Hand-over after the visit to the fibre installation contractor

Their technicians check the polished ends of fibre connectors inside patch panels before plugging in. They want a hand-held video microscope probe on a USB cord, with the picture on their own laptop. Expect 5,000 a year.

**Port.** SC adapter to IEC 61754-4. The opening is 9.0 x 7.4 mm and up to 15 mm deep. The sleeve holder inside is 4.4 to 4.69 mm across, and the fibre's face lies 6.5 mm below its end, give or take 0.15 mm. The next port, 12.7 mm away between centres, may hold a plug 9 mm wide that stands 20 mm out of the panel. Other port types will follow, so the end that enters the port must change by hand, without tools.

**Picture.** At least 0.7 x 0.5 mm in one view, always with the 125 micrometre fibre in it, and a close view half as wide. Marks 3 micrometres apart must show separately.

**Handling.** One hand does everything. Focusing takes under 2 N of thumb and stays where it is left. Starting a test and changing the view take under 3 N each. Without the changeable end and the cord: at most 150 mm long, 55 mm across and 130 g.

**Abuse.** 30 N sideways at the mouth, 30 N of thumb at the end of the focus range, and a 40 N tug on the cord.

**Connection.** USB 2.0 type A, 500 mA at most, 1.5 m of reach.

**Surroundings.** Indoors, 0 to 40 °C, dusty; they won't accept vents.

**Cost.** 160 euros ex works, without software.

The maker is a small instrument works. Its plastics tooling opens straight, with no side cores, and its assemblers can't shim or align lenses one by one.

The designer's answer:

## What the port and the hand demand

The face to be seen lies at the bottom of a sleeve, behind an opening 7.4 mm high, with a plug next door. The front must stay slim for 15 + 20 = 35 mm, and it will be leaned on. A 30 N side load at the mouth gives over 1 N·m at the root of such a nose. The hand's end can be wide, but the whole probe has to stay short.

The assemblers can't align lenses, so the focus range must absorb lens errors as well as the 0.15 mm spread in fibre depth.

## Getting a long reach into a short probe

A single lens is the simplest choice. If it stands 25 mm from the fibre, clear of the changeable end, a magnification of 6.8 puts the sensor 170 mm behind it, which is too long. In the 129 mm available between fibre and sensor, it would stand 129 / 7.8 = 16.5 mm from the fibre. That is inside the tip, so every tip would need its own lens.

Two lenses solve this. An objective of 12.5 mm focal length in the barrel relays the fibre's face at life size into the nose. A focus lens of 8.5 mm then enlarges that image 6.8 times onto the sensor. Tips are plain tubes without glass.

The sensor's 5.6 x 4.2 mm covers 0.82 x 0.62 mm at 6.8 times. The objective's stop, 5 mm wide and 23.8 mm from the fibre, gives a numerical aperture of 0.105. In blue light that resolves 0.61 x 0.465 / 0.105 = 2.7 micrometres.

A second magnification could come from moving lenses. The 5-megapixel sensor already has a pixel every 0.3 micrometre at the fibre, so the close view is a crop. That saves a mechanism and serves the cost aim.

## Lighting the bottom of a sleeve

Lamps round the mouth would be shadowed by the sleeve and have no room in the opening. The light therefore goes in through the lenses. A blue LED on the main board shines down through a frosted film and a half-ball condenser onto a 45 degree beam splitter. What passes the splitter ends in black glass, tilted 30 degrees so that its glint misses the light path.

## Focusing by thumb

Moving the sensor is out: depth is magnified by about 6.8² = 46, so 1 mm at the fibre would need 46 mm. Moving the objective would put the sliding fit in the part that takes the side load. The focus lens moves instead, in a brass carriage inside the housing.

A 2% error in both focal lengths shifts focus by about 4 x 0.02 x 12.5 = 1.0 mm for the objective and 0.2 mm for the focus lens. With the port's 0.15 mm that makes 1.4 mm. The carriage travels 2 mm each way, so no shims are needed.

A 21 mm aluminium wheel turns on the carriage's M7 x 0.5 thread, four turns each way from the middle. It stands 1.5 mm out of both flat faces of the housing. A dog-point screw in a slot stops the carriage from turning. A spring of 0.55 N/mm pushes the carriage back with 4.4 to 6.6 N and takes up the backlash. With friction of 0.15 in the thread and 0.1 on the PTFE washers, the rim needs at most about 0.7 N.

## Stops that survive a hard thumb

At the end of travel, 30 N at 10.5 mm is 315 N·mm, and the thread turns that into about 315 / 1.15 = 270 N. The carriage's end faces meet the nose mount in front and a step in the chassis behind. Each contact ring is about 8.7 mm², so it sees 31 MPa.

The chassis must hold this force between wheel and stop. A frame on one side of the wheel would leave more room, but its bridge, 2.4 x 8.4 mm and 12.4 mm off the axis, would see 270 x 12.4 / 8.1 = 415 MPa, beyond what cast zinc bears. A single one would have to be about 5 mm thick. With a bridge on both sides the pull is 7 MPa, and the cheeks bend at roughly 55 MPa.

## A nose that comes apart by hand

The tip slips over a 7 mm pilot with 0.03 mm of play. A key keeps it from turning, and a knurled collar with an M9.5 x 0.5 thread draws it against the barrel. The same collar, turned round, clamps the barrel to the nose mount, so one part serves both joints. The barrel is in two halves, which screw together under the rear collar and trap both collars.

Tip, collars, barrel halves and nose mount are stainless 303, turned from bar, because the walls are thin and the threads are used often. The weakest section is the thread relief on the rear barrel, 5.8 mm outside and 4.5 mm inside: 30 N x 35 mm / 12.2 mm³ = 86 MPa, against a yield of about 240.

## One spine, two shells

Seats for the optics could be moulded into the housing, but then every squeeze of the hand would move them. A zinc chassis carries the nose, wheel, carriage, splitter and both boards. Milling it from solid would take long cycles 5,000 times a year; die casting leaves only the front face, bores, cheeks, threads and small holes to cut, and serves the cost aim. Both carriage bores are reamed in one set-up. The casting needs draft, and its cheeks carry 0.4 mm of stock.

The shells are PC-ABS with 2 mm walls. They part in the plane of the optical axis, so the openings for nose, wheel and cord form without side cores. The front is 18 mm thick, for thumb and finger; the rear is a 46 mm bulb for the palm. The ABS buttons rest on bought dome switches. The TPU boot is moulded on the cord, and a six-sided neck locks it between the shells.

## Bought parts

Lenses, splitter, black glass, LED, sensor, switches, connectors, flat cable, PTFE washers, screws, inserts and the coiled cord with its plug are bought.

## Order of assembly

1. Bond the focus lens into the carriage, and the black glass, splitter, film and condenser into the chassis.
2. Set the wheel with its greased washers between the cheeks, screw the carriage through it and fit the guide screw.
3. Add the spring and nose mount, the foam seal, the sensor board, the main board and the flat cable.
4. Set the inserts in the base, lay in the chassis and screw it down, then lay in the boot and plug in the cord. Lay the buttons in the upturned cover, screw it on and stick on the name plate.
5. Set the keys, bond the objective, join the barrel halves through the collars, and clamp on barrel and tip.

## Check against the brief

- **Port:** fits the sizes given, but with thin margins; to be tested on real adapters. The 4.72 mm mouth clears the largest holder by 0.03 mm, and the tip, 7.3 mm or less for its first 16.8 mm, has 0.05 mm a side in the opening. The housing starts 40 mm behind the mouth, and the 11 mm collars clear the next plug by 12.7 - 4.5 - 5.5 = 2.7 mm, less their knurl's crests.
- **View:** met. With lens errors the magnification may reach an estimated 7.2, which still shows 0.78 x 0.58 mm against the 0.7 x 0.5 asked.
- **Fibre in view:** missed in the worst case. On a 4.4 mm holder the tip can sit 0.16 mm off centre. At 7.2 times that leaves the fibre's edge 0.07 mm inside the wide view, and play and lens centring can use that up: 0.015 mm at each of the two pilots and 2 x 0.025 mm for the objective in its glue gap make 0.08 mm. Before release the focus lens must magnify less, by an amount to be worked out from all offsets together; each pixel then covers more of the fibre's face, and the focus travel, the lit field and the 3 micrometre marks must be checked again. The model still has the focus lens that magnifies 6.8 times. The close view must follow the fibre in software, still to be written, since a fixed central crop would lose part of it. One tip for all holders causes this, and the miss stays open until the lens is changed.
- **3 micrometres:** 2.7 by aperture; the lenses are to be tested.
- **Depth of focus range:** met, 1.4 mm needed of 2.
- **Change by hand:** met, by one collar.
- **One hand:** the wheel and both buttons lie within 25 mm along the cover, for one thumb; to be tried by technicians.
- **Focus force and hold:** about 0.7 N by estimate; to be tested.
- **Test and view commands:** 2.6 N by the switches' rating; their spread and a press at the end of the long button are to be tested.
- **Size:** met, 133 of 150 mm long without the tip and without the cord and its moulded-on boot, 46 of 55 mm across.
- **Mass:** met, about 110 of 130 g.
- **30 N sideways:** met, at 86 MPa, or about 170 if the relief's corner doubles it, against a yield of about 240.
- **30 N of thumb:** 31 MPa on the stops; the cheeks' 55 MPa is an estimate, to be tested. Grease that halves the friction nearly doubles both, to at most about half of cast zinc's yield of some 210 MPa.
- **40 N tug:** the boot's shoulder sees 1.4 MPa on average; its bond to the cord is to be tested.
- **USB:** the plug is type A. 0.9 W / 5 V = 180 mA is an estimate, to be tested, because the boards' video and USB chips are still to be chosen.
- **Reach:** met, 1.83 m stretched for the 1.5 m asked.
- **0 to 40 °C without vents:** 0.9 W warms the housing by roughly 7 K; to be tested.
- **Dust:** foam squeezed from 2 to 1.4 mm seals the sensor, and the bonded objective closes the light path in front. The wheel's windows are open, so dust can reach the wheel, its thread and the carriage's fits. To be tested.
- **Cost:** not costed; parts, tooling and hours must be priced against the 160 euros before release. The cast chassis, cropped close view, glass-free tips, shared collar and lack of shims serve it.

At the forward end of travel only 1.4 mm of the carriage's front land is still in its bore. That leaves room for the nose mount's thread in the chassis. The rear land still has 6.5 mm in its bore, and 0.03 mm of play over the 20 mm that both lands span tilts the carriage by less than 0.1 degree.

design.py (build123d, millimetres) builds the pieces and their assembly, and ends with product, the parts list, where each made piece names the folder of its shop programs. Its other words: bodies: what moves as one, the first standing still; joins: how the copies of a body hold; joints: a tree, each at 0 in the pose drawn; after: joints that move first; holds_by: the pair that keeps a setting, or hand, or load; flexible: thin and springy; stops: copies that meet at the end of a range; couples: gears, screws, belts and cables; followers: pushed along until they touch; springs: their two ends; cables: drawn only; order: each copy with the way it comes from, and how far; show: about six seconds of the product at work; stands: false if it is held, hung or bolted down; comes_out: pulls right out; in_place: wound, tied or threaded where it sits; yearly: how many are made in a year; spec: the ratings, loads, sizes and flows of such a product; tools: tool points with their payload. Part 1 of 2:

FILE: design.py
"""USB fibre inspection microscope probe.

In the probe's own frame X is the optical axis, from the tip's mouth to the rear, Y points to the name plate's edge and Z out of the cover.
Turned pieces are drawn along Z, each at its place on the optical axis.
"""
import functools
import math

from build123d import *


def socket(d, mouth, floor):
    """The steps (diameter, z) of a flat-bottomed bore with a chamfered mouth."""
    return [(d + 0.3, mouth), (d, mouth + math.copysign(0.15, floor - mouth)), (d, floor)]


# Housing
WALL, DRAFT = 2, 3
NOSE_X, FACE_Z, EDGE_R, BLEND_R = 41, 9, 3.2, 6
OUTLINE = [(NOSE_X, -7, 4), (51.5, -7, 7), (60.5, -16.8, 8), (79, -16.8, 30), (99, -22.2, 25), (110, -22.8, 20),
           (122, -18, 4), (122, 18, 4), (110.5, 22.8, 20), (NOSE_X, 22.8, 15.5)]  # x, y, corner radius
BULB_X, BULB_R, BULB_SUNK = 128.5, 23, 1  # each half's axis lies behind the parting, for draft
CONE_X, CONE_ANGLE, SHOULDER_X, SHOULDER_R = 80, 30, 106, 30
LIP_H, LIP_INSET, REBATE_H, REBATE_INSET = 1.2, 1.15, 1.4, 0.95
FRONT_SCREWS = [(57, -4.8), (76.8, 6)]
REAR_SCREWS = [(x, side * y) for x, y in ((113, 14.3), (141.5, 7.4)) for side in (1, -1)]
FRONT_SEAT_Z, FRONT_CBORE, REAR_SEAT_Z, REAR_CBORE = 7, 4.2, 11.5, 5.2  # for M2 and M2.5 socket screws, ISO 4762
INSERT_D, INSERT_L, INSERT_HOLE, INSERT_RIM = 3.5, 5, 3.2, 0.8  # heat-set: the knurl melts into the hole
PLATE = [(46, 10.2, 1.5), (83.4, 10.2, 1), (92, 17.5, 0.6), (52, 17.5, 8), (46, 12.8, 2)]
PLATE_T, WINDOW_HALF = 0.25, 6.7
CRADLE_X, CRADLE_T, SEAT_PLAY = 113, 1.1, 0.15  # the chassis lies in the nose port and on a rib of the base

# Buttons
TEST_AT, TEST_SIZE, TEST_CROWN = (76.3, -5.5), (4.6, 11.2), 11.3
ZOOM_AT, ZOOM_D, ZOOM_TOP = (55.8, 6.5), 3.6, 9.8
BUTTON_PLAY, FLANGE_W, FLANGE_T, FLANGE_Z = 0.2, 0.9, 0.9, 7.6
KEY_TRAVEL, KEY_FLOAT = 0.25, 0.25  # the float over the flange keeps the cover from holding a switch down

# Nose; outlines are (diameter, place on the axis)
NOSE_THREAD, FINE_PITCH, PILOT_D, PILOT_L, FIT = 9.5, 0.5, 7, 3, 0.03  # M9.5 x 0.5; five turns of a fine thread are stronger than these thin tubes
TAP_LEAD, RELIEF_W, RELIEF_DEPTH = 2.5 * FINE_PITCH, 1.3, 0.35  # a tap runs so far past the full thread; thread reliefs
TIP_END, MOUNT_X, CHASSIS_X = 22.5, 36, 50.5
BARREL_D, RING_LINES = 8, (28.6, 30)
BARREL_FLANGE, FLANGE_L, CLEAR_BORE = 8.9, 1, 5.9
JOINT_X, JOINT_THREAD, JOINT_L, JOINT_BORE = MOUNT_X - FLANGE_L, 6.5, 4.5, 4.5  # the barrel's halves screw together under the rear collar, M6.5 x 0.5
JOINT_TAP_X = JOINT_X - JOINT_L + 0.4 - TAP_LEAD
NOSE_KEY_D, NOSE_KEY_L, NOSE_KEY_TOP, NOSE_KEY_AT = 1.6, 2, 4.35, 1.3  # a set screw in each pilot, so far from its seat
NOSE_KEYS = (TIP_END - NOSE_KEY_AT, MOUNT_X + NOSE_KEY_AT)
NOTCH_W, NOTCH_L = NOSE_KEY_D + 0.1, NOSE_KEY_AT + NOSE_KEY_D / 2 + 0.3  # in tip and mount
COLLAR_D, COLLAR_L, COLLAR_KNURL = 11, 5.8, 0.5
COLLAR_LIP, COLLAR_BORE, UNDERCUT_D, UNDERCUT_W = 0.8, 8.1, 9.6, 1.3  # the thread runs out into the undercut
COLLAR_THREAD_L = COLLAR_L - COLLAR_LIP - UNDERCUT_W
MOUTH_D, MOUTH_L = 4.72, 5.5  # over the sleeve holder of an SC adapter, 4.69 at most, IEC 61754-4
TIP_BORE, TIP_CHAMBER_X, TIP_THREAD_X = 4.1, 12.5, 17.8
SPIGOT_THREAD, SPIGOT_THREAD_L, SPIGOT_L, MOUNT_THREAD_L = 8, 3.9, 4.5, 4.3  # M8 x 0.5 and a plain end
SPIGOT_TAP_X = CHASSIS_X + SPIGOT_THREAD_L + TAP_LEAD
SPIGOT_DRILL_X = SPIGOT_TAP_X + 1.6 * FINE_PITCH
TIP_OUT = [(5.7, 0), (6.7, 1.8), (6.7, 5.2), (5.8, 6.5), (5.8, 7.8), (7.3, 10.1), (7.3, 16.8), (7.7, 17), (8.8, 17),
           (NOSE_THREAD, TIP_THREAD_X), (NOSE_THREAD, TIP_END - 0.4), (8.7, TIP_END)]
FRONT_BARREL_OUT = [(6.6, TIP_END - PILOT_L), (PILOT_D - FIT, TIP_END - PILOT_L + 0.3), (PILOT_D - FIT, TIP_END), (BARREL_FLANGE, TIP_END),
                    (BARREL_FLANGE, TIP_END + FLANGE_L), (BARREL_D, TIP_END + FLANGE_L),
                    *[step for x in RING_LINES for step in ((BARREL_D, x - 0.25), (7.7, x), (BARREL_D, x + 0.25))], (BARREL_D, JOINT_X - 0.1), (7.8, JOINT_X)]
REAR_BARREL_OUT = [(JOINT_THREAD - 0.8, JOINT_X - JOINT_L), (JOINT_THREAD, JOINT_X - JOINT_L + 0.4), (JOINT_THREAD, JOINT_X), (BARREL_FLANGE, JOINT_X),
                   (BARREL_FLANGE, MOUNT_X), (PILOT_D - FIT, MOUNT_X), (PILOT_D - FIT, MOUNT_X + PILOT_L - 0.3), (6.6, MOUNT_X + PILOT_L)]
COLLAR_OUT = [(COLLAR_D - 0.8, 0), (COLLAR_D, 0.4), (COLLAR_D, COLLAR_L - 0.4), (COLLAR_D - 0.8, COLLAR_L)]
MOUNT_OUT = [(8.7, MOUNT_X), (NOSE_THREAD, MOUNT_X + 0.4), (NOSE_THREAD, CHASSIS_X), (SPIGOT_THREAD, CHASSIS_X),
             (SPIGOT_THREAD, CHASSIS_X + SPIGOT_THREAD_L), (7.2, CHASSIS_X + SPIGOT_THREAD_L + 0.4), (7.2, CHASSIS_X + SPIGOT_L)]
TIP_MOUTH, TIP_SOCKET = socket(MOUTH_D, 0, MOUTH_L), socket(PILOT_D, TIP_END, TIP_END - PILOT_L - 0.3)
MOUNT_SOCKET = socket(PILOT_D, MOUNT_X, MOUNT_X + PILOT_L + 0.3)

# Focus drive
WHEEL_X, WHEEL_W, WHEEL_D, WHEEL_KNURL = 62, 8, 21, 1
WHEEL_ROOM = WHEEL_D + WHEEL_KNURL / 2 + 0.8  # over the knurl's raised crests
FOCUS_THREAD, FOCUS_TRAVEL = 7, 2  # M7 x 0.5; travel each way: 2 % on both focal lengths and 0.15 on the ferrule take 1.4
WASHER_D, WASHER_BORE, WASHER_T, WASHER_SUNK, END_PLAY = 12, 7.5, 1, 0.5, 0.2  # a recess in each face of the wheel centres its washer
WASHERS = (WHEEL_X + WASHER_SUNK - WASHER_T, WHEEL_X + WHEEL_W - WASHER_SUNK)
CHEEKS = (WASHERS[0] - END_PLAY, WASHERS[1] + WASHER_T)
FRONT_BORE, REAR_BORE, LIGHT_BORE = 7, 6.35, 3.6
LAND_END, LEAD_X, LEAD_END, CARRIAGE_END = 60, 62.5, 68.2, 80
CARRIAGE_X = CHASSIS_X + SPIGOT_L + FOCUS_TRAVEL  # its front face stops on the nose mount
STOP_X, STOP_BORE = CARRIAGE_END + FOCUS_TRAVEL, 6.2  # its rear face stops on a step in the chassis
GUIDE_X, GUIDE_THREAD, GUIDE_L, DOG_D, DOG_L, SLOT_W = 75.8, 3, 6, 2, 1.6, 2.1  # a dog-point screw, ISO 4028, set flush with the chassis
SLOT_L = 2 * FOCUS_TRAVEL + DOG_D + 0.6  # the dog takes torque only
SPRING_D, SPRING_WIRE, SPRING_FREE, SPRING_BORE, SPRING_SEAT = 5.5, 0.5, 20, 5.7, 47  # it lies in the nose mount and pushes the carriage back
WHEEL_OUT = [(WHEEL_D - 0.8, WHEEL_X), (WHEEL_D, WHEEL_X + 0.4), (WHEEL_D, WHEEL_X + WHEEL_W - 0.4), (WHEEL_D - 0.8, WHEEL_X + WHEEL_W)]
WHEEL_RECESSES = [socket(WASHER_D + 0.1, face, face + depth) for face, depth in ((WHEEL_X, WASHER_SUNK), (WHEEL_X + WHEEL_W, -WASHER_SUNK))]
CARRIAGE_OUT = [(6.6, CARRIAGE_X), (FRONT_BORE - FIT, CARRIAGE_X + 0.2), (FRONT_BORE - FIT, LAND_END), (6.3, LAND_END), (6.3, LEAD_X),
                (FOCUS_THREAD, LEAD_X), (FOCUS_THREAD, LEAD_END - 0.35), (REAR_BORE - FIT, LEAD_END), (REAR_BORE - FIT, CARRIAGE_END - 1),
                (STOP_BORE - 0.1, CARRIAGE_END - 0.8), (STOP_BORE - 0.1, CARRIAGE_END)]

# Optics: the objective in the barrel relays the ferrule's face, 1 before the mouth, into the nose mount at life size;
# the focus lens, between the carriage's lands, throws that image on the sensor, 6.8 times in all
OBJECTIVE_X, OBJECTIVE_D, OBJECTIVE_T, APERTURE = 22.8, 5.5, 4.4, 5  # f 12.5, numerical aperture 0.1; lenses by their rims
LENS_X, LENS_D, LENS_T, LENS_SAG, GLUE = 59.8, 4, 2.2, 0.3, 0.05  # f 8.5, in focus at mid-travel
OBJECTIVE_SEAT = [*socket(JOINT_THREAD - FINE_PITCH, JOINT_X, JOINT_TAP_X - 2 * FINE_PITCH),
                  (OBJECTIVE_D + GLUE, JOINT_TAP_X - 2 * FINE_PITCH - 0.4), (OBJECTIVE_D + GLUE, OBJECTIVE_X)]
LENS_SEAT = socket(LENS_D + GLUE, CARRIAGE_X, LENS_X + LENS_T)
SPLITTER_X, SPLITTER_SIZE, WELL_HALF, LEDGE_Z, DIFFUSER_W, CONDENSER_D = 90, (7.6, 6.4, 0.5), 3.4, 3.9, 8.2, 4
TRAP_D, TRAP_Z, TRAP_TILT, TRAP_GLASS = 4.2, -6.3, 30, (7, 1)  # black glass takes what passes the splitter, and throws its glint aside
DIFFUSER, DIFFUSER_T = [(x * DIFFUSER_W / 2, y * DIFFUSER_W / 2, 1) for x, y in ((-1, -1), (1, -1), (1, 1), (-1, 1))], 0.2
SEAL_X, SEAL_D, SEAL_BORE, SEAL_T = 126.6, 13.5, 7.5, 2
SENSOR_X, SENSOR_W, SENSOR_T = 128, 10, 1.3

# Chassis
DECK_Z, NECK_D, SPINE_D, BRIDGE_Y, EAR_Y, GUIDE_Y, STOCK, EAR_THREAD_L = 4.2, 9, 8.2, (11.2, 13.6), 8.3, 7.9, 0.4, 3.5
PAD_Z, PAD_D = 4.8, 4.2  # pads hold the main board clear of the deck
BOARD_SCREWS, POST_Y, POST_D = [(93.5, -7.2), (120.4, 7.6)], 9, 4.4
SOCKET_REST = (120.4, -7.6)
KEY_RESTS, REST_D = [ZOOM_AT, TEST_AT], 2.8  # the board lies on rests where it is pressed

# Boards
BOARD_T, SWITCH_W, SWITCH_H = 0.8, 5.2, 0.8
BOARD_Z, SENSOR_BOARD_X = PAD_Z + BOARD_T, SENSOR_X + SENSOR_T
MAIN_BOARD = [(51, 3.2, 1), (61, 3.2, 1), (61, 10.4, 1), (71.1, 10.4, 1), (71.1, -10.4, 1), (117, -10.4, 1), (117, -15.5, 1), (124, -15.5, 1), (124, -3, 1),
              (119, -3, 1), (119, 3, 1), (124, 3, 1), (124, 10.4, 1), (108, 10.4, 1), (105, 16, 1), (51, 16, 3)]
MAIN_HOLES = [FRONT_SCREWS[1], *BOARD_SCREWS]
SENSOR_BOARD = [(-12.5, -10, 2), (12.5, -10, 2), (12.5, 13, 4), (-12.5, 13, 4)]
CORD_SOCKET_AT, CORD_SOCKET_SIZE, CORD_PLUG_SIZE, CORD_PLUG_TOP = (121.2, -10.6), (2.9, 7, 4.25), (2, 6, 3), 6.3  # JST SH, 5 ways at 1.0
FLEX_W, FLEX_T, FLEX_R, FLEX_TOP, FLEX_IN, FLEX_STIFF, SOCKET_SIZE = 10.5, 0.3, 2.5, 18.5, 3, 6.7, (14, 5, 2)  # its stiffened ends stay straight
MAIN_SOCKET_X, SENSOR_SOCKET_Z = 117, FLEX_TOP - FLEX_R - FLEX_STIFF + FLEX_IN  # their mouths

# Cord
CORD_D, COIL_D, COIL_PITCH = 3, 13.5, 3.05
BOOT_ANGLE, BOOT_NECK, BOOT_ROOT, BOOT_TIP = -51, 7.4, 9, 6
BOOT_BENDS = [(4 * CORD_D, 55), (35, 28)]  # radius and angle; data cable bends no tighter than four diameters
BOOT_SLOTS, BOOT_DIMPLES = [13.5 + 2.4 * k for k in range(6)], [4.5, 9.5]  # along the cord, from the housing
SHELL_SIZE, TONGUE_L = (12, 4.5, 12), 8.9  # USB 2.0 type A: width, height, bare length
CONTACTS = [(-3.5, 7.4), (-1, 6.4), (1, 6.4), (3.5, 7.4)]  # place and length: the supply makes first

POSE = Pos(0, 0, 24.8) * Rot(70, 0, 0)
COIL_ON_FLOOR = [(179, 12), (191, 13), (206, 13), (224, 10), (245, 0), (269, -17), (287, -32), (297, -46), (297, -61), (285, -73), (267, -78), (243, -86), (220, -93)]
COIL_PATH = [(164, -4, 15), (164.5, 3, 11.5), (169, 10, 8), *[(x, y, COIL_D / 2) for x, y in COIL_ON_FLOOR], (208, -97, 7.5), (201, -103, 10)]
PLUG_PLACE = Pos(119, -72, 13.1) * Rot(0, 0, -12) * Rot(0, 11, 0) * Rot(24, 0, 0)

UP = (Align.CENTER, Align.CENTER, Align.MIN)
DOWN = (Align.CENTER, Align.CENTER, Align.MAX)
ON_AXIS = Plane.YZ.location  # turns a piece's Z onto the optical axis
BOOT_PLANE = Plane((BULB_X, 0, 0), x_dir=(0, 0, 1), z_dir=Vector(1, 0, 0).rotate(Axis.Z, BOOT_ANGLE))


def outline(corners):
    """A face through corners (x, y, radius)."""
    with BuildSketch(mode=Mode.PRIVATE) as face:
        Polygon(*[corner[:2] for corner in corners], align=None)
        for x, y, radius in corners:
            if radius:
                fillet(face.vertices().sort_by_distance((x, y, 0))[0], radius)
    return face.sketch


def turned(steps):
    """A round solid about Z through steps (diameter, z)."""
    with BuildPart(mode=Mode.PRIVATE) as piece:
        with BuildSketch(Plane.XZ):
            Polygon((0, steps[0][1]), *[(d / 2, z) for d, z in steps], (0, steps[-1][1]), align=None)
        revolve(axis=Axis.Z)
    return piece.part


def rod(d, start, end):
    return turned([(d, start), (d, end)])


def block(x, y, z, align=UP):
    with BuildPart(mode=Mode.PRIVATE) as piece:
        Box(x, y, z, align=align)
    return piece.part


def relief(thread, z):
    return rod(thread + 1, z, z + RELIEF_W) - rod(thread - 2 * RELIEF_DEPTH, z, z + RELIEF_W)


# ---- Housing

@functools.cache
def hull(inset):
    """Half of the housing's form, so far inside its skin: a flat front blended into a round bulb."""
    r, slope = BULB_R - inset, math.radians(CONE_ANGLE)
    cone_r = BULB_R - (SHOULDER_X - CONE_X) * math.tan(slope) - inset / math.cos(slope)
    with BuildPart(mode=Mode.PRIVATE) as form:
        with BuildSketch():
            add(outline(OUTLINE))
            offset(amount=-inset)
        extrude(amount=FACE_Z - inset, taper=DRAFT)
        fillet(form.edges().group_by(Axis.Z)[-1], EDGE_R - inset)
        with BuildSketch(Plane.XY.offset(-BULB_SUNK)):
            add(outline([(CONE_X, 0, 0), (BULB_X, 0, 0), (BULB_X, r, 0), (SHOULDER_X + inset * math.tan(slope / 2), r, SHOULDER_R - inset), (CONE_X, cone_r, 0)]))
        revolve(axis=Axis((0, 0, -BULB_SUNK), (1, 0, 0)), revolution_arc=180)
        with Locations((BULB_X, 0, -BULB_SUNK)):
            Sphere(r, rotation=(0, 90, 0))
        split(bisect_by=Plane.XY)
        crease = [e for e in form.edges() if e.geom_type not in (GeomType.LINE, GeomType.CIRCLE) and e.center().Z > 0.1 and CONE_X < e.center().X < BULB_X - 10]
        fillet(crease, BLEND_R + inset)
    return form.part


def rim(inset):
    return hull(inset).faces().sort_by(Axis.Z)[0]


def boot_neck(start, end):
    """Six-sided, so that the boot can't twist the cores."""
    with BuildPart(mode=Mode.PRIVATE) as neck:
        with BuildSketch(BOOT_PLANE.offset(start)):
            RegularPolygon(BOOT_NECK / 2, 6, rotation=90)
        extrude(amount=end - start)
    return neck.part


def ports():
    """The openings that both shells share: for the nose, the wheel and the boot."""
    window = ON_AXIS * rod(WHEEL_ROOM, WHEEL_X - 0.3, WHEEL_X + WHEEL_W + 0.3)
    window += Pos(WHEEL_X + WHEEL_W / 2, 0, 0) * block(WHEEL_W + 0.6, 2 * WINDOW_HALF, FACE_Z + 0.5)
    return [ON_AXIS * rod(NOSE_THREAD + SEAT_PLAY, NOSE_X - 2, NOSE_X + WALL + 2), window, boot_neck(BULB_R - 5, BULB_R + 2)]


def counterbores(places, d, seat_z):
    return [Pos(x, y) * turned([(d, seat_z), (d + 0.3, BULB_R)]) for x, y in places]


def bosses(places, steps):
    """Round bosses that run up into the shell's wall."""
    return [Pos(x, y) * turned(steps) & hull(WALL / 2) for x, y in places]


def half_shell(*clamp_z):
    """What cover and base have in common; its front bosses end at clamp_z."""
    with BuildPart(mode=Mode.PRIVATE) as shell:
        add(hull(0))
        add(split(ON_AXIS * turned([(11.6, NOSE_X - 0.7), (12.6, NOSE_X), (12.6, NOSE_X + 3)]), Plane.XY, mode=Mode.PRIVATE))
        add(hull(WALL), mode=Mode.SUBTRACT)
        for place, z in zip(FRONT_SCREWS, clamp_z):
            add(bosses([place], [(6.2, z), (6.5, FACE_Z)]))
        add(counterbores(FRONT_SCREWS, FRONT_CBORE, FRONT_SEAT_Z), mode=Mode.SUBTRACT)
        with Locations(*FRONT_SCREWS):
            Hole(1.1)
    return shell.part


def test_outline(grow):
    with BuildSketch(mode=Mode.PRIVATE) as face:
        RectangleRounded(TEST_SIZE[0] + 2 * grow, TEST_SIZE[1] + 2 * grow, 1 + grow)
    return face.sketch


def button_outlines(grow):
    with BuildSketch(mode=Mode.PRIVATE) as faces:
        with Locations(TEST_AT):
            add(test_outline(grow))
        with Locations(ZOOM_AT):
            Circle(ZOOM_D / 2 + grow)
    return faces.sketch


def make_cover():
    with BuildPart() as cover:
        add(half_shell(PAD_Z, BOARD_Z))
        add(bosses(REAR_SCREWS, [(5.8, 0), (6.1, REAR_SEAT_Z - 3), (7.6, REAR_SEAT_Z - 1.8), (7.9, BULB_R)]))
        add(counterbores(REAR_SCREWS, REAR_CBORE, REAR_SEAT_Z), mode=Mode.SUBTRACT)
        with Locations(*REAR_SCREWS):
            add(turned([(3, 0), (2.75, REAR_SEAT_Z)]), mode=Mode.SUBTRACT)
        extrude(rim(REBATE_INSET) - rim(WALL + 0.5), REBATE_H, dir=(0, 0, 1), mode=Mode.SUBTRACT)
        add(ports(), mode=Mode.SUBTRACT)
        extrude(button_outlines(BUTTON_PLAY), FACE_Z + 1, mode=Mode.SUBTRACT)
        extrude(button_outlines(FLANGE_W + BUTTON_PLAY), FLANGE_Z + KEY_FLOAT, mode=Mode.SUBTRACT)
        with BuildSketch(Plane.XY.offset(FACE_Z - PLATE_T)):
            add(outline(PLATE))
            offset(amount=0.15)
        extrude(amount=1, mode=Mode.SUBTRACT)
    return cover.part


def cradle():
    """A rib between the base's bosses, with a seat for the chassis's tunnel."""
    with BuildPart(mode=Mode.PRIVATE) as rib:
        with BuildSketch(Plane.XY.offset(1.5)):
            with Locations((CRADLE_X, 0)):
                Rectangle(CRADLE_T, 2 * REAR_SCREWS[0][1])
        extrude(amount=BULB_R, taper=-0.6)
        add(hull(WALL / 2), mode=Mode.INTERSECT)
        add(ON_AXIS * rod(SPINE_D + SEAT_PLAY, CRADLE_X - 2, CRADLE_X + 2), mode=Mode.SUBTRACT)
    return rib.part

def make_base():
    with BuildPart() as base:
        add(half_shell(PAD_Z, PAD_Z))
        add(cradle())
        add(bosses(REAR_SCREWS, [(6.5, 0), (6.9, BULB_R)]))
        add(bosses(REAR_SCREWS, [(INSERT_D, 0), (INSERT_D, INSERT_RIM), (INSERT_HOLE + 0.03, INSERT_RIM), (INSERT_HOLE - 0.35, BULB_R)]), mode=Mode.SUBTRACT)
        extrude(rim(LIP_INSET) - rim(WALL), LIP_H, dir=(0, 0, -1))
        add(ports(), mode=Mode.SUBTRACT)
        mirror(about=Plane.XY, mode=Mode.REPLACE)
    return base.part


def make_name_plate():
    with BuildPart() as plate:
        extrude(outline(PLATE), PLATE_T)
    return plate.part


def make_test_button():
    """Stands on its flange's upper face. The arched cap is cored from behind, either side of the pusher."""
    half, crown, rise = TEST_SIZE[1] / 2, TEST_CROWN - FLANGE_Z, 1.5
    with BuildPart() as button:
        extrude(test_outline(0), crown + 1, taper=1.5)
        with BuildSketch(Plane.YZ):
            with BuildLine():
                arch = ThreePointArc((-half, crown - rise), (0, crown), (half, crown - rise))
                Polyline(arch @ 1, (half + 1, -1), (-half - 1, -1), arch @ 0)
            make_face()
        extrude(amount=half, both=True, mode=Mode.INTERSECT)
        fillet(button.faces().sort_by(Axis.Z)[-1].edges(), 0.5)
        extrude(test_outline(FLANGE_W), -FLANGE_T)
        with BuildSketch(Plane.XY.offset(-FLANGE_T)):
            with GridLocations(0, 5.4, 1, 2):
                RectangleRounded(2, 3, 0.6)
        extrude(amount=2.6, taper=2, mode=Mode.SUBTRACT)
        add(rod(2, BOARD_Z + SWITCH_H - FLANGE_Z, 0))
    return button.part


def make_zoom_button():
    with BuildPart() as button:
        add(turned([(ZOOM_D, 0), (ZOOM_D - 0.15, ZOOM_TOP - FLANGE_Z)]))
        fillet(button.edges().sort_by(Axis.Z)[-1], 0.5)
        Cylinder(ZOOM_D / 2 + FLANGE_W, FLANGE_T, align=DOWN)
        add(rod(2, BOARD_Z + SWITCH_H - FLANGE_Z, 0))
    return button.part


# ---- Nose

def key_notch(x):
    """Through the wall of a socket whose mouth lies at x."""
    return Pos(-PILOT_D / 2, 0, x) * block(NOSE_THREAD - PILOT_D + 1, NOTCH_W, 2 * NOTCH_L, Align.CENTER)


def key_place(x):
    """The top of a nose key, looking outward."""
    return Pos(-NOSE_KEY_TOP, 0, x) * Rot(0, -90, 0)


def make_tip():
    with BuildPart() as tip:
        add(turned(TIP_OUT))
        add(turned([(TIP_BORE, 0), (TIP_BORE, TIP_CHAMBER_X - 0.5), (CLEAR_BORE, TIP_CHAMBER_X), (CLEAR_BORE, TIP_END)]), mode=Mode.SUBTRACT)
        add([turned(TIP_MOUTH), turned(TIP_SOCKET), key_notch(TIP_END)], mode=Mode.SUBTRACT)
    return tip.part


def make_front_barrel():
    with BuildPart() as barrel:  # its narrowest bore is the aperture stop and the objective's hood
        add(turned(FRONT_BARREL_OUT))
        Hole(APERTURE / 2, MOUNT_X)
        add([turned(OBJECTIVE_SEAT), rod(JOINT_THREAD, JOINT_TAP_X, JOINT_X)], mode=Mode.SUBTRACT)
        add(key_place(NOSE_KEYS[0]) * rod(NOSE_KEY_D, -NOSE_KEY_TOP, 0), mode=Mode.SUBTRACT)
    return barrel.part


def make_rear_barrel():
    with BuildPart() as barrel:
        add(turned(REAR_BARREL_OUT))
        add(relief(JOINT_THREAD, JOINT_X - RELIEF_W), mode=Mode.SUBTRACT)
        Hole(JOINT_BORE / 2, CHASSIS_X)
        add(key_place(NOSE_KEYS[1]) * rod(NOSE_KEY_D, -NOSE_KEY_TOP, 0), mode=Mode.SUBTRACT)
    return barrel.part


def make_collar():
    with BuildPart() as collar:  # the rim's diamond knurl is rolled on, and drawn plain
        add(turned(COLLAR_OUT))
        Hole(COLLAR_BORE / 2, COLLAR_L)
        Hole(NOSE_THREAD / 2, COLLAR_THREAD_L)
        add(rod(UNDERCUT_D, COLLAR_THREAD_L, COLLAR_THREAD_L + UNDERCUT_W), mode=Mode.SUBTRACT)
    return collar.part


def make_nose_mount():
    with BuildPart() as mount:
        add(turned(MOUNT_OUT))
        add([relief(NOSE_THREAD, MOUNT_X + MOUNT_THREAD_L), relief(SPIGOT_THREAD, CHASSIS_X)], mode=Mode.SUBTRACT)
        Hole(JOINT_BORE / 2, CARRIAGE_X)
        add([turned(MOUNT_SOCKET), key_notch(MOUNT_X), rod(SPRING_BORE, SPRING_SEAT, CARRIAGE_X)], mode=Mode.SUBTRACT)
    return mount.part


# ---- Focus drive and optics

def make_focus_wheel():
    with BuildPart() as wheel:  # the rim's diamond knurl is rolled on, and drawn plain
        add(turned(WHEEL_OUT))
        Hole(FOCUS_THREAD / 2, CARRIAGE_END)
        add([turned(recess) for recess in WHEEL_RECESSES], mode=Mode.SUBTRACT)
    return wheel.part


def make_carriage():
    with BuildPart() as carriage:
        add(turned(CARRIAGE_OUT))
        Hole(LIGHT_BORE / 2, CARRIAGE_END)
        add(turned(LENS_SEAT), mode=Mode.SUBTRACT)
        with BuildSketch(Plane.YZ):
            with Locations((0, GUIDE_X)):
                SlotOverall(SLOT_L, SLOT_W, rotation=90)
        extrude(amount=-REAR_BORE, mode=Mode.SUBTRACT)
    return carriage.part


def lens(d, clear, start, length):
    """Convex on both sides, inside a flat rim."""
    r, end = clear / 2, start + length
    with BuildPart() as glass:
        with BuildSketch(Plane.XZ):
            with BuildLine():
                TangentArc((0, start - LENS_SAG), (r, start), tangent=(1, 0))
                Polyline((r, start), (d / 2, start), (d / 2, end), (r, end))
                TangentArc((0, end + LENS_SAG), (r, end), tangent=(1, 0))
                Line((0, end + LENS_SAG), (0, start - LENS_SAG))
            make_face()
        revolve(axis=Axis.Z)
    return glass.part


def ring(outside, bore, length):
    with BuildPart() as piece:
        Cylinder(outside / 2, length, align=UP)
        Hole(bore / 2)
    return piece.part


def make_spring():
    return ring(SPRING_D, SPRING_D - 2 * SPRING_WIRE, CARRIAGE_X - SPRING_SEAT)


def make_dust_seal():
    return ring(SEAL_D, SEAL_BORE, SEAL_T)


def make_diffuser():
    with BuildPart() as film:
        extrude(outline(DIFFUSER), DIFFUSER_T)
    return film.part


def make_condenser():
    with BuildPart() as glass:  # enlarges the glowing diffuser, so that it lights the whole field
        Sphere(CONDENSER_D / 2)
        split(bisect_by=Plane.XY, keep=Keep.BOTTOM)
    return glass.part


SPLITTER_PLACE, TRAP_PLACE = Pos(SPLITTER_X, 0, 0) * Rot(0, -45, 0), Pos(SPLITTER_X, 0, TRAP_Z) * Rot(0, TRAP_TILT, 0)
GUIDE_PLACE = Pos(GUIDE_X, -GUIDE_Y, 0) * Rot(90, 0, 0)
WELL_X, BAFFLE_X = SPLITTER_X - WELL_HALF, 84.6
FRONT_CORE = [(6.5, CHASSIS_X - STOCK), (5, BAFFLE_X), (4.3, BAFFLE_X), (4.25, WELL_X)]
REAR_CORE = [(4.8, WELL_X), (7.2, SEAL_X + 0.5)]  # clear of the beam to the sensor's corners


def chassis_casting():
    """A closed frame round the wheel, the splitter's well over the light trap, the tunnel and the sensor's flange, as cast."""
    front, rear = CHEEKS[0] + STOCK, CHEEKS[1] - STOCK
    (inner, outer), side = BRIDGE_Y, DIFFUSER_W / 2 + 1.6
    flank = lambda ear: [(SPLITTER_X + side, side, 2), (81, side, 1.5), (79.2, ear, 1.5), (73.9, ear, 0.4), (73.9, outer, 2)]
    window = [(rear, 7, 0.5), (rear + 0.7, 7.7, 0.5), (rear + 0.7, inner, 0.6), (front - 0.7, inner, 0.6), (front - 0.7, 7.7, 0.5), (front, 7, 0.5)]
    opposite = lambda half: [(x, -y, r) for x, y, r in half[::-1]]
    frame = [*opposite(flank(GUIDE_Y)), *flank(EAR_Y), (58.2, outer, 2), (58.2, EAR_Y, 1), (52.6, EAR_Y, 1.5), (52.6, -4.2, 1.5), (front - 0.7, -outer, 2)]
    with BuildPart(mode=Mode.PRIVATE) as casting:
        extrude(outline(frame) - outline(opposite(window) + window), DECK_Z)
        draft(casting.faces() - casting.faces().filter_by(Plane.XY), Plane.XY, 1.5)
        with BuildSketch():
            for x, y in [*BOARD_SCREWS, SOCKET_REST]:
                SlotCenterPoint((x, 0.8 * y), (x, y), POST_D + 0.2)
        extrude(amount=DECK_Z, taper=1.5)
        with BuildSketch():
            with Locations((SEAL_X - 1.1, 0)):
                RectangleRounded(2.2, 2 * POST_Y + POST_D + 1, 0.5)
        extrude(amount=7, taper=1)
        add(pads(FRONT_SCREWS, PAD_D))
        mirror(about=Plane.XY)
        add(pads([*BOARD_SCREWS, SOCKET_REST], PAD_D) + pads(KEY_RESTS, REST_D))
        add(ON_AXIS * turned([(9.6, CHASSIS_X - STOCK), (10.6, 52.4), (10.6, 53), (9.8, 53.6), (9.8, SPIGOT_DRILL_X), (NECK_D, SPIGOT_DRILL_X + 0.8), (NECK_D, front - 1)]))
        trap = Pos(SPLITTER_X, 0) * turned([(TRAP_D + 4.2, 0.1 - DECK_Z), (TRAP_D + 3.6, -DECK_Z - 0.3), (TRAP_D + 3.2, TRAP_Z - 3)])
        add(split(trap, Plane(TRAP_PLACE), mode=Mode.PRIVATE))
        add(ON_AXIS * turned([(SPINE_D, rear + 1), (SPINE_D, CRADLE_X + 1), (NECK_D, SEAL_X - 3.2), (NECK_D + 0.4, SEAL_X - 2.6), (NECK_D + 2, SEAL_X - 2)]))
        add([Pos(0, y) * ON_AXIS * rod(POST_D, SEAL_X - 1, SENSOR_BOARD_X) for y in (POST_Y, -POST_Y)])
        add([splitter_well(), ON_AXIS * turned(FRONT_CORE), ON_AXIS * turned(REAR_CORE), trap_lead()], mode=Mode.SUBTRACT)
    return casting.part


def pads(places, d):
    return [Pos(x, y) * turned([(d, DECK_Z), (d - 0.2, PAD_Z)]) for x, y in places]


def splitter_well():
    """With the diffuser's ledge above it."""
    with BuildPart(mode=Mode.PRIVATE) as well:
        with BuildSketch(Plane.XY.offset(-3.1)):
            with Locations((SPLITTER_X, 0)):
                RectangleRounded(2 * WELL_HALF, 2 * WELL_HALF - 0.2, 0.3)
        extrude(amount=DECK_Z + 3.1, taper=-1.5)
        split(bisect_by=Plane(SPLITTER_PLACE).offset(-SPLITTER_SIZE[2]))
        with BuildSketch(Plane.XY.offset(LEDGE_Z)):
            with Locations((SPLITTER_X, 0)):
                RectangleRounded(DIFFUSER_W + 0.4, DIFFUSER_W + 0.4, 1)
        extrude(amount=2, taper=-3)
    return well.part


def trap_lead():
    """The trap's shaft is cored from below as far as the deck; the rest is drilled."""
    with BuildPart(mode=Mode.PRIVATE) as lead:
        add(Pos(SPLITTER_X, 0) * turned([(TRAP_D + 0.5, TRAP_Z - 2), (TRAP_D + 0.1, -DECK_Z)]))
        fillet(lead.edges().sort_by(Axis.Z)[-1], 0.5)
    return lead.part


def make_chassis():
    with BuildPart() as chassis:
        add(chassis_casting())
        split(bisect_by=Plane.YZ.offset(CHASSIS_X))
        with Locations((sum(CHEEKS) / 2, 0, 0)):
            Box(CHEEKS[1] - CHEEKS[0], 17, 12, mode=Mode.SUBTRACT)
        drilled = SPIGOT_THREAD - FINE_PITCH
        add(ON_AXIS * turned([(SPIGOT_THREAD, CHASSIS_X), (SPIGOT_THREAD, SPIGOT_TAP_X), (drilled, SPIGOT_TAP_X), (drilled, SPIGOT_DRILL_X),
                              (FRONT_BORE, SPIGOT_DRILL_X + 0.15), (FRONT_BORE, WHEEL_X), (REAR_BORE, WHEEL_X), (REAR_BORE, STOP_X - 0.6),
                              (STOP_BORE, STOP_X - 0.6), (STOP_BORE, STOP_X)]), mode=Mode.SUBTRACT)
        add(Pos(SPLITTER_X, 0) * rod(TRAP_D, TRAP_Z, 0), mode=Mode.SUBTRACT)
        with Locations(*BOARD_SCREWS):
            Hole(1)
        with Locations(*FRONT_SCREWS):  # tapped from both decks, so that no thread lies beside the carriage's bore
            Hole(0.8)
            add([rod(2, side * (PAD_Z - EAR_THREAD_L), side * PAD_Z) for side in (1, -1)], mode=Mode.SUBTRACT)
        with Locations(Plane.YZ.offset(SENSOR_BOARD_X)):
            with GridLocations(2 * POST_Y, 0, 2, 1):
                Hole(1, 6)
        add(GUIDE_PLACE * rod(GUIDE_THREAD, -GUIDE_Y, 0), mode=Mode.SUBTRACT)
    return chassis.part


# ---- Boards

def make_main_board():
    with BuildPart() as board:
        extrude(outline(MAIN_BOARD), BOARD_T)
        with Locations(*MAIN_HOLES):
            Hole(1.1)
        with BuildSketch():
            with Locations((SPLITTER_X, 0)):
                SlotOverall(2.4, 1.8, rotation=90)  # the LED shines through it
        extrude(amount=BOARD_T, mode=Mode.SUBTRACT)
    return board.part


def make_sensor_board():
    with BuildPart() as board:
        extrude(outline(SENSOR_BOARD), BOARD_T)
        with GridLocations(2 * POST_Y, 0, 2, 1):
            Hole(1.1)
    return board.part


# ---- Cord

def boot_line():
    """The cord's centre line through the boot, from the housing's skin outward."""
    with BuildLine(mode=Mode.PRIVATE) as line:
        start, heading = BOOT_PLANE.from_local_coords((0, 0, BULB_R)), BOOT_PLANE.z_dir
        for radius, angle in BOOT_BENDS:
            arc = JernArc(start, heading, radius, angle)
            start, heading = arc @ 1, arc % 1
    return line.wire()


def boot_section(s):
    line = boot_line()
    return Plane(line @ (s / line.length), x_dir=(0, 0, 1), z_dir=line % (s / line.length))


def make_cord_end():
    """The length of cord that the boot is moulded on."""
    with BuildPart(mode=Mode.PRIVATE) as cord:
        with BuildSketch(boot_section(0)):
            Circle(CORD_D / 2)
        sweep(path=boot_line())
        add(BOOT_PLANE * rod(CORD_D, BULB_R - 6, BULB_R))
        add(boot_section(boot_line().length) * rod(CORD_D, 0, 1))
    return cord.part


def make_boot():
    length = boot_line().length
    radius = lambda s: (BOOT_ROOT + (BOOT_TIP - BOOT_ROOT) * s / length) / 2
    with BuildPart() as boot:
        for k in range(9):
            with BuildSketch(boot_section(k * length / 8)):
                Circle(radius(k * length / 8))
        loft()
        inside = BULB_R - WALL - 0.7  # the groove takes the shells' wall
        add([BOOT_PLANE * rod(BOOT_ROOT, inside - 1.8, inside), boot_neck(inside, BULB_R)])
        for k, s in enumerate(BOOT_SLOTS):
            with Locations(boot_section(s)):
                with PolarLocations(CORD_D / 2 + 0.6, 2, start_angle=90 * (k % 2 == 0)):
                    Box(4, 10, 1, align=(Align.MIN, Align.CENTER, Align.CENTER), mode=Mode.SUBTRACT)
        for s in BOOT_DIMPLES:
            with Locations(boot_section(s)):
                with GridLocations(2 * radius(s), 3.2, 2, 2):
                    Cylinder(0.65, 3.4, rotation=(0, 90, 0), mode=Mode.SUBTRACT)
        add(make_cord_end(), mode=Mode.SUBTRACT)
    return boot.part


def make_plug_shell():
    width, height, bare = SHELL_SIZE
    with BuildPart() as shell:
        with BuildSketch(Plane.YZ):
            RectangleRounded(width, height, 0.5)
            RectangleRounded(width - 0.6, height - 0.6, 0.2, mode=Mode.SUBTRACT)
        extrude(amount=bare)
        with Locations((6.2, 3), (6.2, -3)):
            Box(2, 2.5, height, mode=Mode.SUBTRACT)
        with Locations((0, 0, height / 2)):
            Box(2 * bare, 0.2, 0.2, mode=Mode.SUBTRACT)
        with Locations((9.5, width / 2), (9.5, -width / 2)):
            Box(5, 0.2, 1.4, mode=Mode.SUBTRACT)
    return shell.part

def make_plug_insulator():
    width, height, bare = SHELL_SIZE
    with BuildPart() as insulator:
        with BuildSketch(Plane.YZ.offset(0.3)):
            RectangleRounded(width - 0.6, height - 0.6, 0.2)
        extrude(amount=bare - 0.3)
        Box(2 * TONGUE_L, width, height, align=DOWN, mode=Mode.SUBTRACT)
        add([Pos(TONGUE_L - length / 2, y) * block(length, 1, 0.2) for y, length in CONTACTS], mode=Mode.SUBTRACT)
    return insulator.part


def make_plug_grip():
    with BuildPart() as grip:  # 16 x 8 for USB, but for the thumb pads
        with BuildSketch():
            add(outline([(0, -7.5, 0.5), (13, -8, 40), (28, -5.8, 1), (28, 5.8, 1), (13, 8, 40), (0, 7.5, 0.5)]))
        extrude(amount=3.8, both=True)
        fillet(grip.edges().group_by(Axis.Z)[0] + grip.edges().group_by(Axis.Z)[-1], 0.4)
        with Locations((5.5, 0, 3.8), (5.5, 0, -3.8)):
            Box(4.2, 8.4, 0.8, mode=Mode.SUBTRACT)
        with Locations((14.5, 0, 0)):
            with GridLocations(3.1, 0, 3, 1):
                Box(1, 5.6, 8)
        with BuildSketch():
            add(outline([(0.5, -8.2, 0.4), (3, -9, 1), (9.6, -9.2, 0.5), (9.6, 9.2, 0.5), (3, 9, 1), (0.5, 8.2, 0.4)]))
        extrude(amount=2.6, both=True)
        with Locations((6.2, 0, 0)):
            with GridLocations(1.7, 18.6, 3, 2):
                Box(0.7, 1.2, 6, mode=Mode.SUBTRACT)
        with Locations((22.5, 0, 0)):
            with GridLocations(1.2, 14.2, 5, 2):
                Box(0.5, 1.6, 6, mode=Mode.SUBTRACT)
        add(ON_AXIS * turned([(6.6, 28), (5.6, 37.5), (4.6, 38)]))
        add([ON_AXIS * (rod(8, x, x + 0.8) - rod(4.4, x, x + 0.8)) for x in (30.5, 33, 35.5)], mode=Mode.SUBTRACT)
    return grip.part


# ---- Other bought parts

def socket_screw(d, head, key, length):
    with BuildPart() as screw:
        add(turned([(d - 0.5, -length), (d, 0.25 - length), (d, 0), (head, 0), (head, d - 0.2), (head - 0.4, d)]))
        with BuildSketch(Plane.XY.offset(d)):
            RegularPolygon(key / 2, 6, major_radius=False)
        extrude(amount=-0.55 * d, mode=Mode.SUBTRACT)
    return screw.part


def set_screw(key, steps):
    with BuildPart() as screw:
        add(turned(steps))
        with BuildSketch():
            RegularPolygon(key / 2, 6, major_radius=False)
        extrude(amount=-1.1 * key, mode=Mode.SUBTRACT)
    return screw.part


def make_cord_socket():
    depth, width, height = CORD_PLUG_SIZE
    with BuildPart() as header:  # a little narrower than the plug's friction ribs
        Box(*CORD_SOCKET_SIZE, align=UP)
        with Locations((0, 0, CORD_SOCKET_SIZE[2])):
            Box(depth, width - 0.06, height, align=DOWN, mode=Mode.SUBTRACT)
    return header.part


def make_cord_plug():
    """Where it stands when it is home in its socket."""
    with BuildPart() as plug:
        with Locations((0, 0, CORD_SOCKET_SIZE[2])):
            Box(*CORD_PLUG_SIZE, align=DOWN)
            Box(*CORD_SOCKET_SIZE[:2], CORD_PLUG_TOP - CORD_SOCKET_SIZE[2], align=UP)
    return plug.part


def make_flex_socket():
    """Its mouth lies at the origin and looks along +Y."""
    with BuildPart() as connector:
        Box(*SOCKET_SIZE, align=(Align.CENTER, Align.MAX, Align.MIN))
        with Locations((0, 0, SOCKET_SIZE[2] / 2)):
            Box(FLEX_W + 0.1, 2 * FLEX_IN, FLEX_T - 0.2, mode=Mode.SUBTRACT)
    return connector.part


def make_flat_cable():
    low, rise, back = BOARD_Z + SOCKET_SIZE[2] / 2, MAIN_SOCKET_X - FLEX_IN + FLEX_STIFF + FLEX_R, SENSOR_BOARD_X + BOARD_T + SOCKET_SIZE[2] / 2
    start = (MAIN_SOCKET_X - FLEX_IN, 0, low)
    with BuildPart() as cable:
        with BuildLine() as path:
            FilletPolyline(start, (rise, 0, low), (rise, 0, FLEX_TOP), (back, 0, FLEX_TOP), (back, 0, SENSOR_SOCKET_Z - FLEX_IN), radius=FLEX_R)
        with BuildSketch(Plane.YZ.shift_origin((0, 0, low)).offset(start[0])):
            Rectangle(FLEX_W, FLEX_T)
        sweep(path=path.line)
    return cable.part


def at(x, y=0, z=0):
    return tuple((POSE * Pos(x, y, z)).position)


def way(x, y, z):
    return tuple(Vector(at(x, y, z)) - at(0))


def coiled_cord():
    """Points and directions of the cord, from the boot through the coil to the plug."""
    end, radius = boot_section(boot_line().length), (COIL_D - CORD_D) / 2
    leave, heading = Vector(at(*(end.origin + end.z_dir))), Vector(way(*end.z_dir))
    axis = Spline(*COIL_PATH)
    quarters = 4 * round(axis.length / COIL_PITCH) + 2
    points = [(leave, heading)]
    for k in range(quarters + 1):
        along = axis % (k / quarters)
        side = along.cross(Vector(0, 0, 1)).normalized()
        out = side.rotate(Axis((0, 0, 0), along), -90 * k)
        points.append((axis @ (k / quarters) + out * radius, out.cross(along) * math.pi * 2 * radius + along * COIL_PITCH))
    tail = Plane(PLUG_PLACE * Pos(SHELL_SIZE[2] + 38, 0, 0))
    points += [(Vector(196, -103, 2), Vector(-0.9, 0.4, 0)), (tail.origin, -tail.x_dir)]
    return [["frame", list(point), list(direction.normalized())] for point, direction in points]


def core(k):
    """One of the cord's cores (5 V, D-, D+, ground, shield), from the jacket's end to its crimp in the cord plug."""
    x, y = CORD_SOCKET_AT[0], CORD_SOCKET_AT[1] + 2 - k
    start = BOOT_PLANE * Pos(0, 0, BULB_R - 6) * Rot(0, 0, 72 * k) * Pos(0.8, 0, 0)
    return [["frame", at(*start.position), way(*-BOOT_PLANE.z_dir)], ["frame", at(SENSOR_BOARD_X, -14.5, 7 - 0.8 * k), way(-0.7, 0, 0.7)],
            ["frame", at(x + 2.5, y, BOARD_Z + CORD_PLUG_TOP + 2), way(-1, 0, 0)], ["frame", at(x, y, BOARD_Z + CORD_PLUG_TOP), way(0, 0, -1)]]


if __name__ == "__main__":
    axial, flipped = POSE * ON_AXIS, Rot(180, 0, 0)
    m2x5, m25x16 = socket_screw(2, 3.8, 1.5, 5), socket_screw(2.5, 4.5, 2, 16)
    collar, washer, connector = make_collar(), ring(WASHER_D, WASHER_BORE, WASHER_T), make_flex_socket()
    nose_key = set_screw(0.7, [(1.2, -NOSE_KEY_L), (NOSE_KEY_D, 0.2 - NOSE_KEY_L), (NOSE_KEY_D, 0)])
    guide_screw = set_screw(1.5, [(DOG_D, -GUIDE_L), (DOG_D, DOG_L - GUIDE_L), (GUIDE_THREAD, DOG_L + 0.5 - GUIDE_L), (GUIDE_THREAD, 0)])
    insert = rod(INSERT_D, -INSERT_RIM, 0) + rod(INSERT_HOLE, -INSERT_L, 0) - rod(2.5, -INSERT_L, 0)  # below its rim it is drawn at the knurl's root
    switch = block(SWITCH_W, SWITCH_W, SWITCH_H - KEY_TRAVEL)
    dome = turned([(4, SWITCH_H - KEY_TRAVEL), (2.4, SWITCH_H)])
    sensor_back = axial * Pos(0, 0, SENSOR_BOARD_X + BOARD_T)
    assembly = Compound(children=[
        POSE * make_base(),  # Base shell-1
        POSE * make_cover(),  # Cover shell-1
        POSE * Pos(0, 0, FACE_Z - PLATE_T) * make_name_plate(),  # Name plate-1
        POSE * Pos(*TEST_AT, FLANGE_Z) * make_test_button(),  # Test button-1
        POSE * Pos(*ZOOM_AT, FLANGE_Z) * make_zoom_button(),  # Zoom button-1
        axial * make_tip(),  # Tip-1
        axial * make_front_barrel(),  # Front barrel-1
        axial * make_rear_barrel(),  # Rear barrel-1
        axial * Pos(0, 0, TIP_END + FLANGE_L + COLLAR_LIP - COLLAR_L) * collar,  # Collar-1
        axial * Pos(0, 0, JOINT_X - COLLAR_LIP + COLLAR_L) * flipped * collar,  # Collar-2
        *[axial * key_place(x) * nose_key for x in NOSE_KEYS],  # Nose key
        axial * make_nose_mount(),  # Nose mount-1
        POSE * make_chassis(),  # Chassis-1
        axial * make_focus_wheel(),  # Focus wheel-1
        *[axial * Pos(0, 0, x) * washer for x in WASHERS],  # Thrust washer
        axial * make_carriage(),  # Carriage-1
        POSE * GUIDE_PLACE * guide_screw,  # Guide screw-1
        axial * Pos(0, 0, SPRING_SEAT) * make_spring(),  # Preload spring-1
        axial * lens(OBJECTIVE_D, APERTURE - 0.1, OBJECTIVE_X, OBJECTIVE_T),  # Objective-1
        axial * lens(LENS_D, LIGHT_BORE - 0.1, LENS_X, LENS_T),  # Focus lens-1
        POSE * TRAP_PLACE * rod(TRAP_GLASS[0], -TRAP_GLASS[1], 0),  # Trap glass-1
        POSE * SPLITTER_PLACE * block(*SPLITTER_SIZE, DOWN),  # Beam splitter-1
        POSE * Pos(SPLITTER_X, 0, LEDGE_Z) * make_diffuser(),  # Diffuser-1
        POSE * Pos(SPLITTER_X, 0, LEDGE_Z) * make_condenser(),  # Condenser-1
        axial * Pos(0, 0, SEAL_X) * make_dust_seal(),  # Dust seal-1
        POSE * Pos(0, 0, PAD_Z) * make_main_board(),  # Main board-1
        POSE * Pos(SPLITTER_X, 0, BOARD_Z) * (block(3.2, 1.6, 0.5) + block(1.2, 1.6, 0.6, DOWN)),  # LED-1
        *[POSE * Pos(x, y, BOARD_Z) * switch for x, y in (TEST_AT, ZOOM_AT)],  # Switch
        *[POSE * Pos(x, y, BOARD_Z) * dome for x, y in (TEST_AT, ZOOM_AT)],  # Switch dome
        axial * Pos(0, 0, SENSOR_BOARD_X) * make_sensor_board(),  # Sensor board-1
        axial * Pos(0, 0, SENSOR_X) * block(SENSOR_W, SENSOR_W, SENSOR_T),  # Image sensor-1
        POSE * Pos(MAIN_SOCKET_X, 0, BOARD_Z) * Rot(0, 0, -90) * connector,  # Flex socket-1
        sensor_back * Pos(0, SENSOR_SOCKET_Z, 0) * connector,  # Flex socket-2
        POSE * make_flat_cable(),  # Flat cable-1
        POSE * Pos(*CORD_SOCKET_AT, BOARD_Z) * make_cord_socket(),  # Cord socket-1
        POSE * Pos(*CORD_SOCKET_AT, BOARD_Z) * make_cord_plug(),  # Cord plug-1
        *[POSE * Pos(x, y, BOARD_Z) * m2x5 for x, y in BOARD_SCREWS],  # Board screw
        *[sensor_back * Pos(y, 0, 0) * m2x5 for y in (POST_Y, -POST_Y)],  # Board screw
        *[POSE * Pos(x, y, FRONT_SEAT_Z) * m2x5 for x, y in FRONT_SCREWS],  # Front screw
        *[POSE * Pos(x, y, -FRONT_SEAT_Z) * flipped * m2x5 for x, y in FRONT_SCREWS],  # Front screw
        *[POSE * Pos(x, y, REAR_SEAT_Z) * m25x16 for x, y in REAR_SCREWS],  # Rear screw
        *[POSE * Pos(x, y, 0) * insert for x, y in REAR_SCREWS],  # Insert
        POSE * make_boot(),  # Boot-1
        POSE * make_cord_end(),  # Cord end-1
        PLUG_PLACE * make_plug_shell(),  # Plug shell-1
        PLUG_PLACE * make_plug_insulator(),  # Plug insulator-1
        *[PLUG_PLACE * Pos(TONGUE_L - length / 2, y, 0) * block(length, 1, 0.2) for y, length in CONTACTS[::3]],  # Supply contact
        *[PLUG_PLACE * Pos(TONGUE_L - length / 2, y, 0) * block(length, 1, 0.2) for y, length in CONTACTS[1:3]],  # Data contact
        PLUG_PLACE * Pos(SHELL_SIZE[2], 0, 0) * make_plug_grip(),  # Plug grip-1
    ])


def made(folder, material, finish, *threads):
    return {"folder": folder, "material": material, "finish": finish, **({"threads": list(threads)} if threads else {})}


def bought(name, material, finish, grams):
    return {"bought": name, "material": material, "finish": finish, "grams": grams}


def thread(male, d, start, end):
    return {"male": male, "d": d, "pitch": FINE_PITCH, "from": [0, 0, start], "to": [0, 0, end]}


def put(names, direction, travel):
    return {"put": names.split(", "), "from": direction, "travel": travel}


def copies(name, first, last):
    return ", ".join(f"{name}-{k}" for k in range(first, last + 1))


FRONT, BACK, TOP, UNDER, BELOW = way(-1, 0, 0), way(1, 0, 0), way(0, 0, 1), way(0, 0, -1), way(0, -1, 0)
FOCUS_TURN, COLLAR_TURN = 360 * FOCUS_TRAVEL / FINE_PITCH, 9 * 360
STEEL, PURPLE, GREY, CORD = "stainless steel 303", "#3b2a66 plastic", "#66727c plastic", "#2a3138 plastic"
TACT, PLUG = "tactile switch 5.2 x 5.2 x 0.8, 2.6 N, 0.25 travel, 12 V 50 mA", "USB 2.0 type A plug, moulded on the coiled cord"

product = {
    "name": "USB fibre inspection microscope probe",
    "yearly": 5000,
    "pieces": {
        "Base shell": made("base", "PC-ABS", PURPLE),
        "Cover shell": made("cover", "PC-ABS", PURPLE),
        "Name plate": made("name_plate", "PET", "#c9c9cc plastic"),
        "Test button": made("test_button", "ABS", GREY),
        "Zoom button": made("zoom_button", "ABS", GREY),
        "Tip": made("tip", STEEL, "stainless steel", thread(True, NOSE_THREAD, TIP_THREAD_X, TIP_END)),
        "Front barrel": made("front_barrel", STEEL, "stainless steel", thread(False, JOINT_THREAD, JOINT_TAP_X, JOINT_X)),
        "Rear barrel": made("rear_barrel", STEEL, "stainless steel", thread(True, JOINT_THREAD, JOINT_X - JOINT_L, JOINT_X - RELIEF_W)),
        "Collar": made("collar", STEEL, "stainless steel", thread(False, NOSE_THREAD, 0, COLLAR_THREAD_L)),
        "Nose mount": made("nose_mount", STEEL, "stainless steel", thread(True, NOSE_THREAD, MOUNT_X, MOUNT_X + MOUNT_THREAD_L),
                           thread(True, SPIGOT_THREAD, CHASSIS_X + RELIEF_W, CHASSIS_X + SPIGOT_THREAD_L)),
        "Chassis": made("chassis", "zinc", "black paint", {**thread(False, SPIGOT_THREAD, 0, 0), "from": [CHASSIS_X, 0, 0], "to": [SPIGOT_TAP_X, 0, 0]}),
        "Focus wheel": made("focus_wheel", "aluminium 6061-T6", "aluminium", thread(False, FOCUS_THREAD, WASHERS[0] + WASHER_T, WASHERS[1])),
        "Carriage": made("carriage", "brass C360", "blackened brass", thread(True, FOCUS_THREAD, LEAD_X, LEAD_END)),
        "Preload spring": made("spring", "stainless steel 304", "blackened steel"),
        "Diffuser": made("diffuser", "PET", "white plastic"),  # clear film, lightly frosted on the LED's side
        "Dust seal": made("dust_seal", "foam", "black foam"),
        "Main board": made("main_board", "FR4", "green"),
        "Sensor board": made("sensor_board", "FR4", "green"),
        "Boot": made("boot", "TPU", CORD),
        "Thrust washer": bought("PTFE thrust washer 7.5 x 12 x 1", "PTFE", "white plastic", 0.15),
        "Guide screw": {**bought("dog-point set screw ISO 4028 M3x6", "stainless steel 304", "stainless steel", 0.2), "threads": [thread(True, GUIDE_THREAD, 0, DOG_L + 0.5 - GUIDE_L)]},
        "Nose key": {"bought": f"ISO4026 M{NOSE_KEY_D}x{NOSE_KEY_L}", "finish": "stainless steel"},
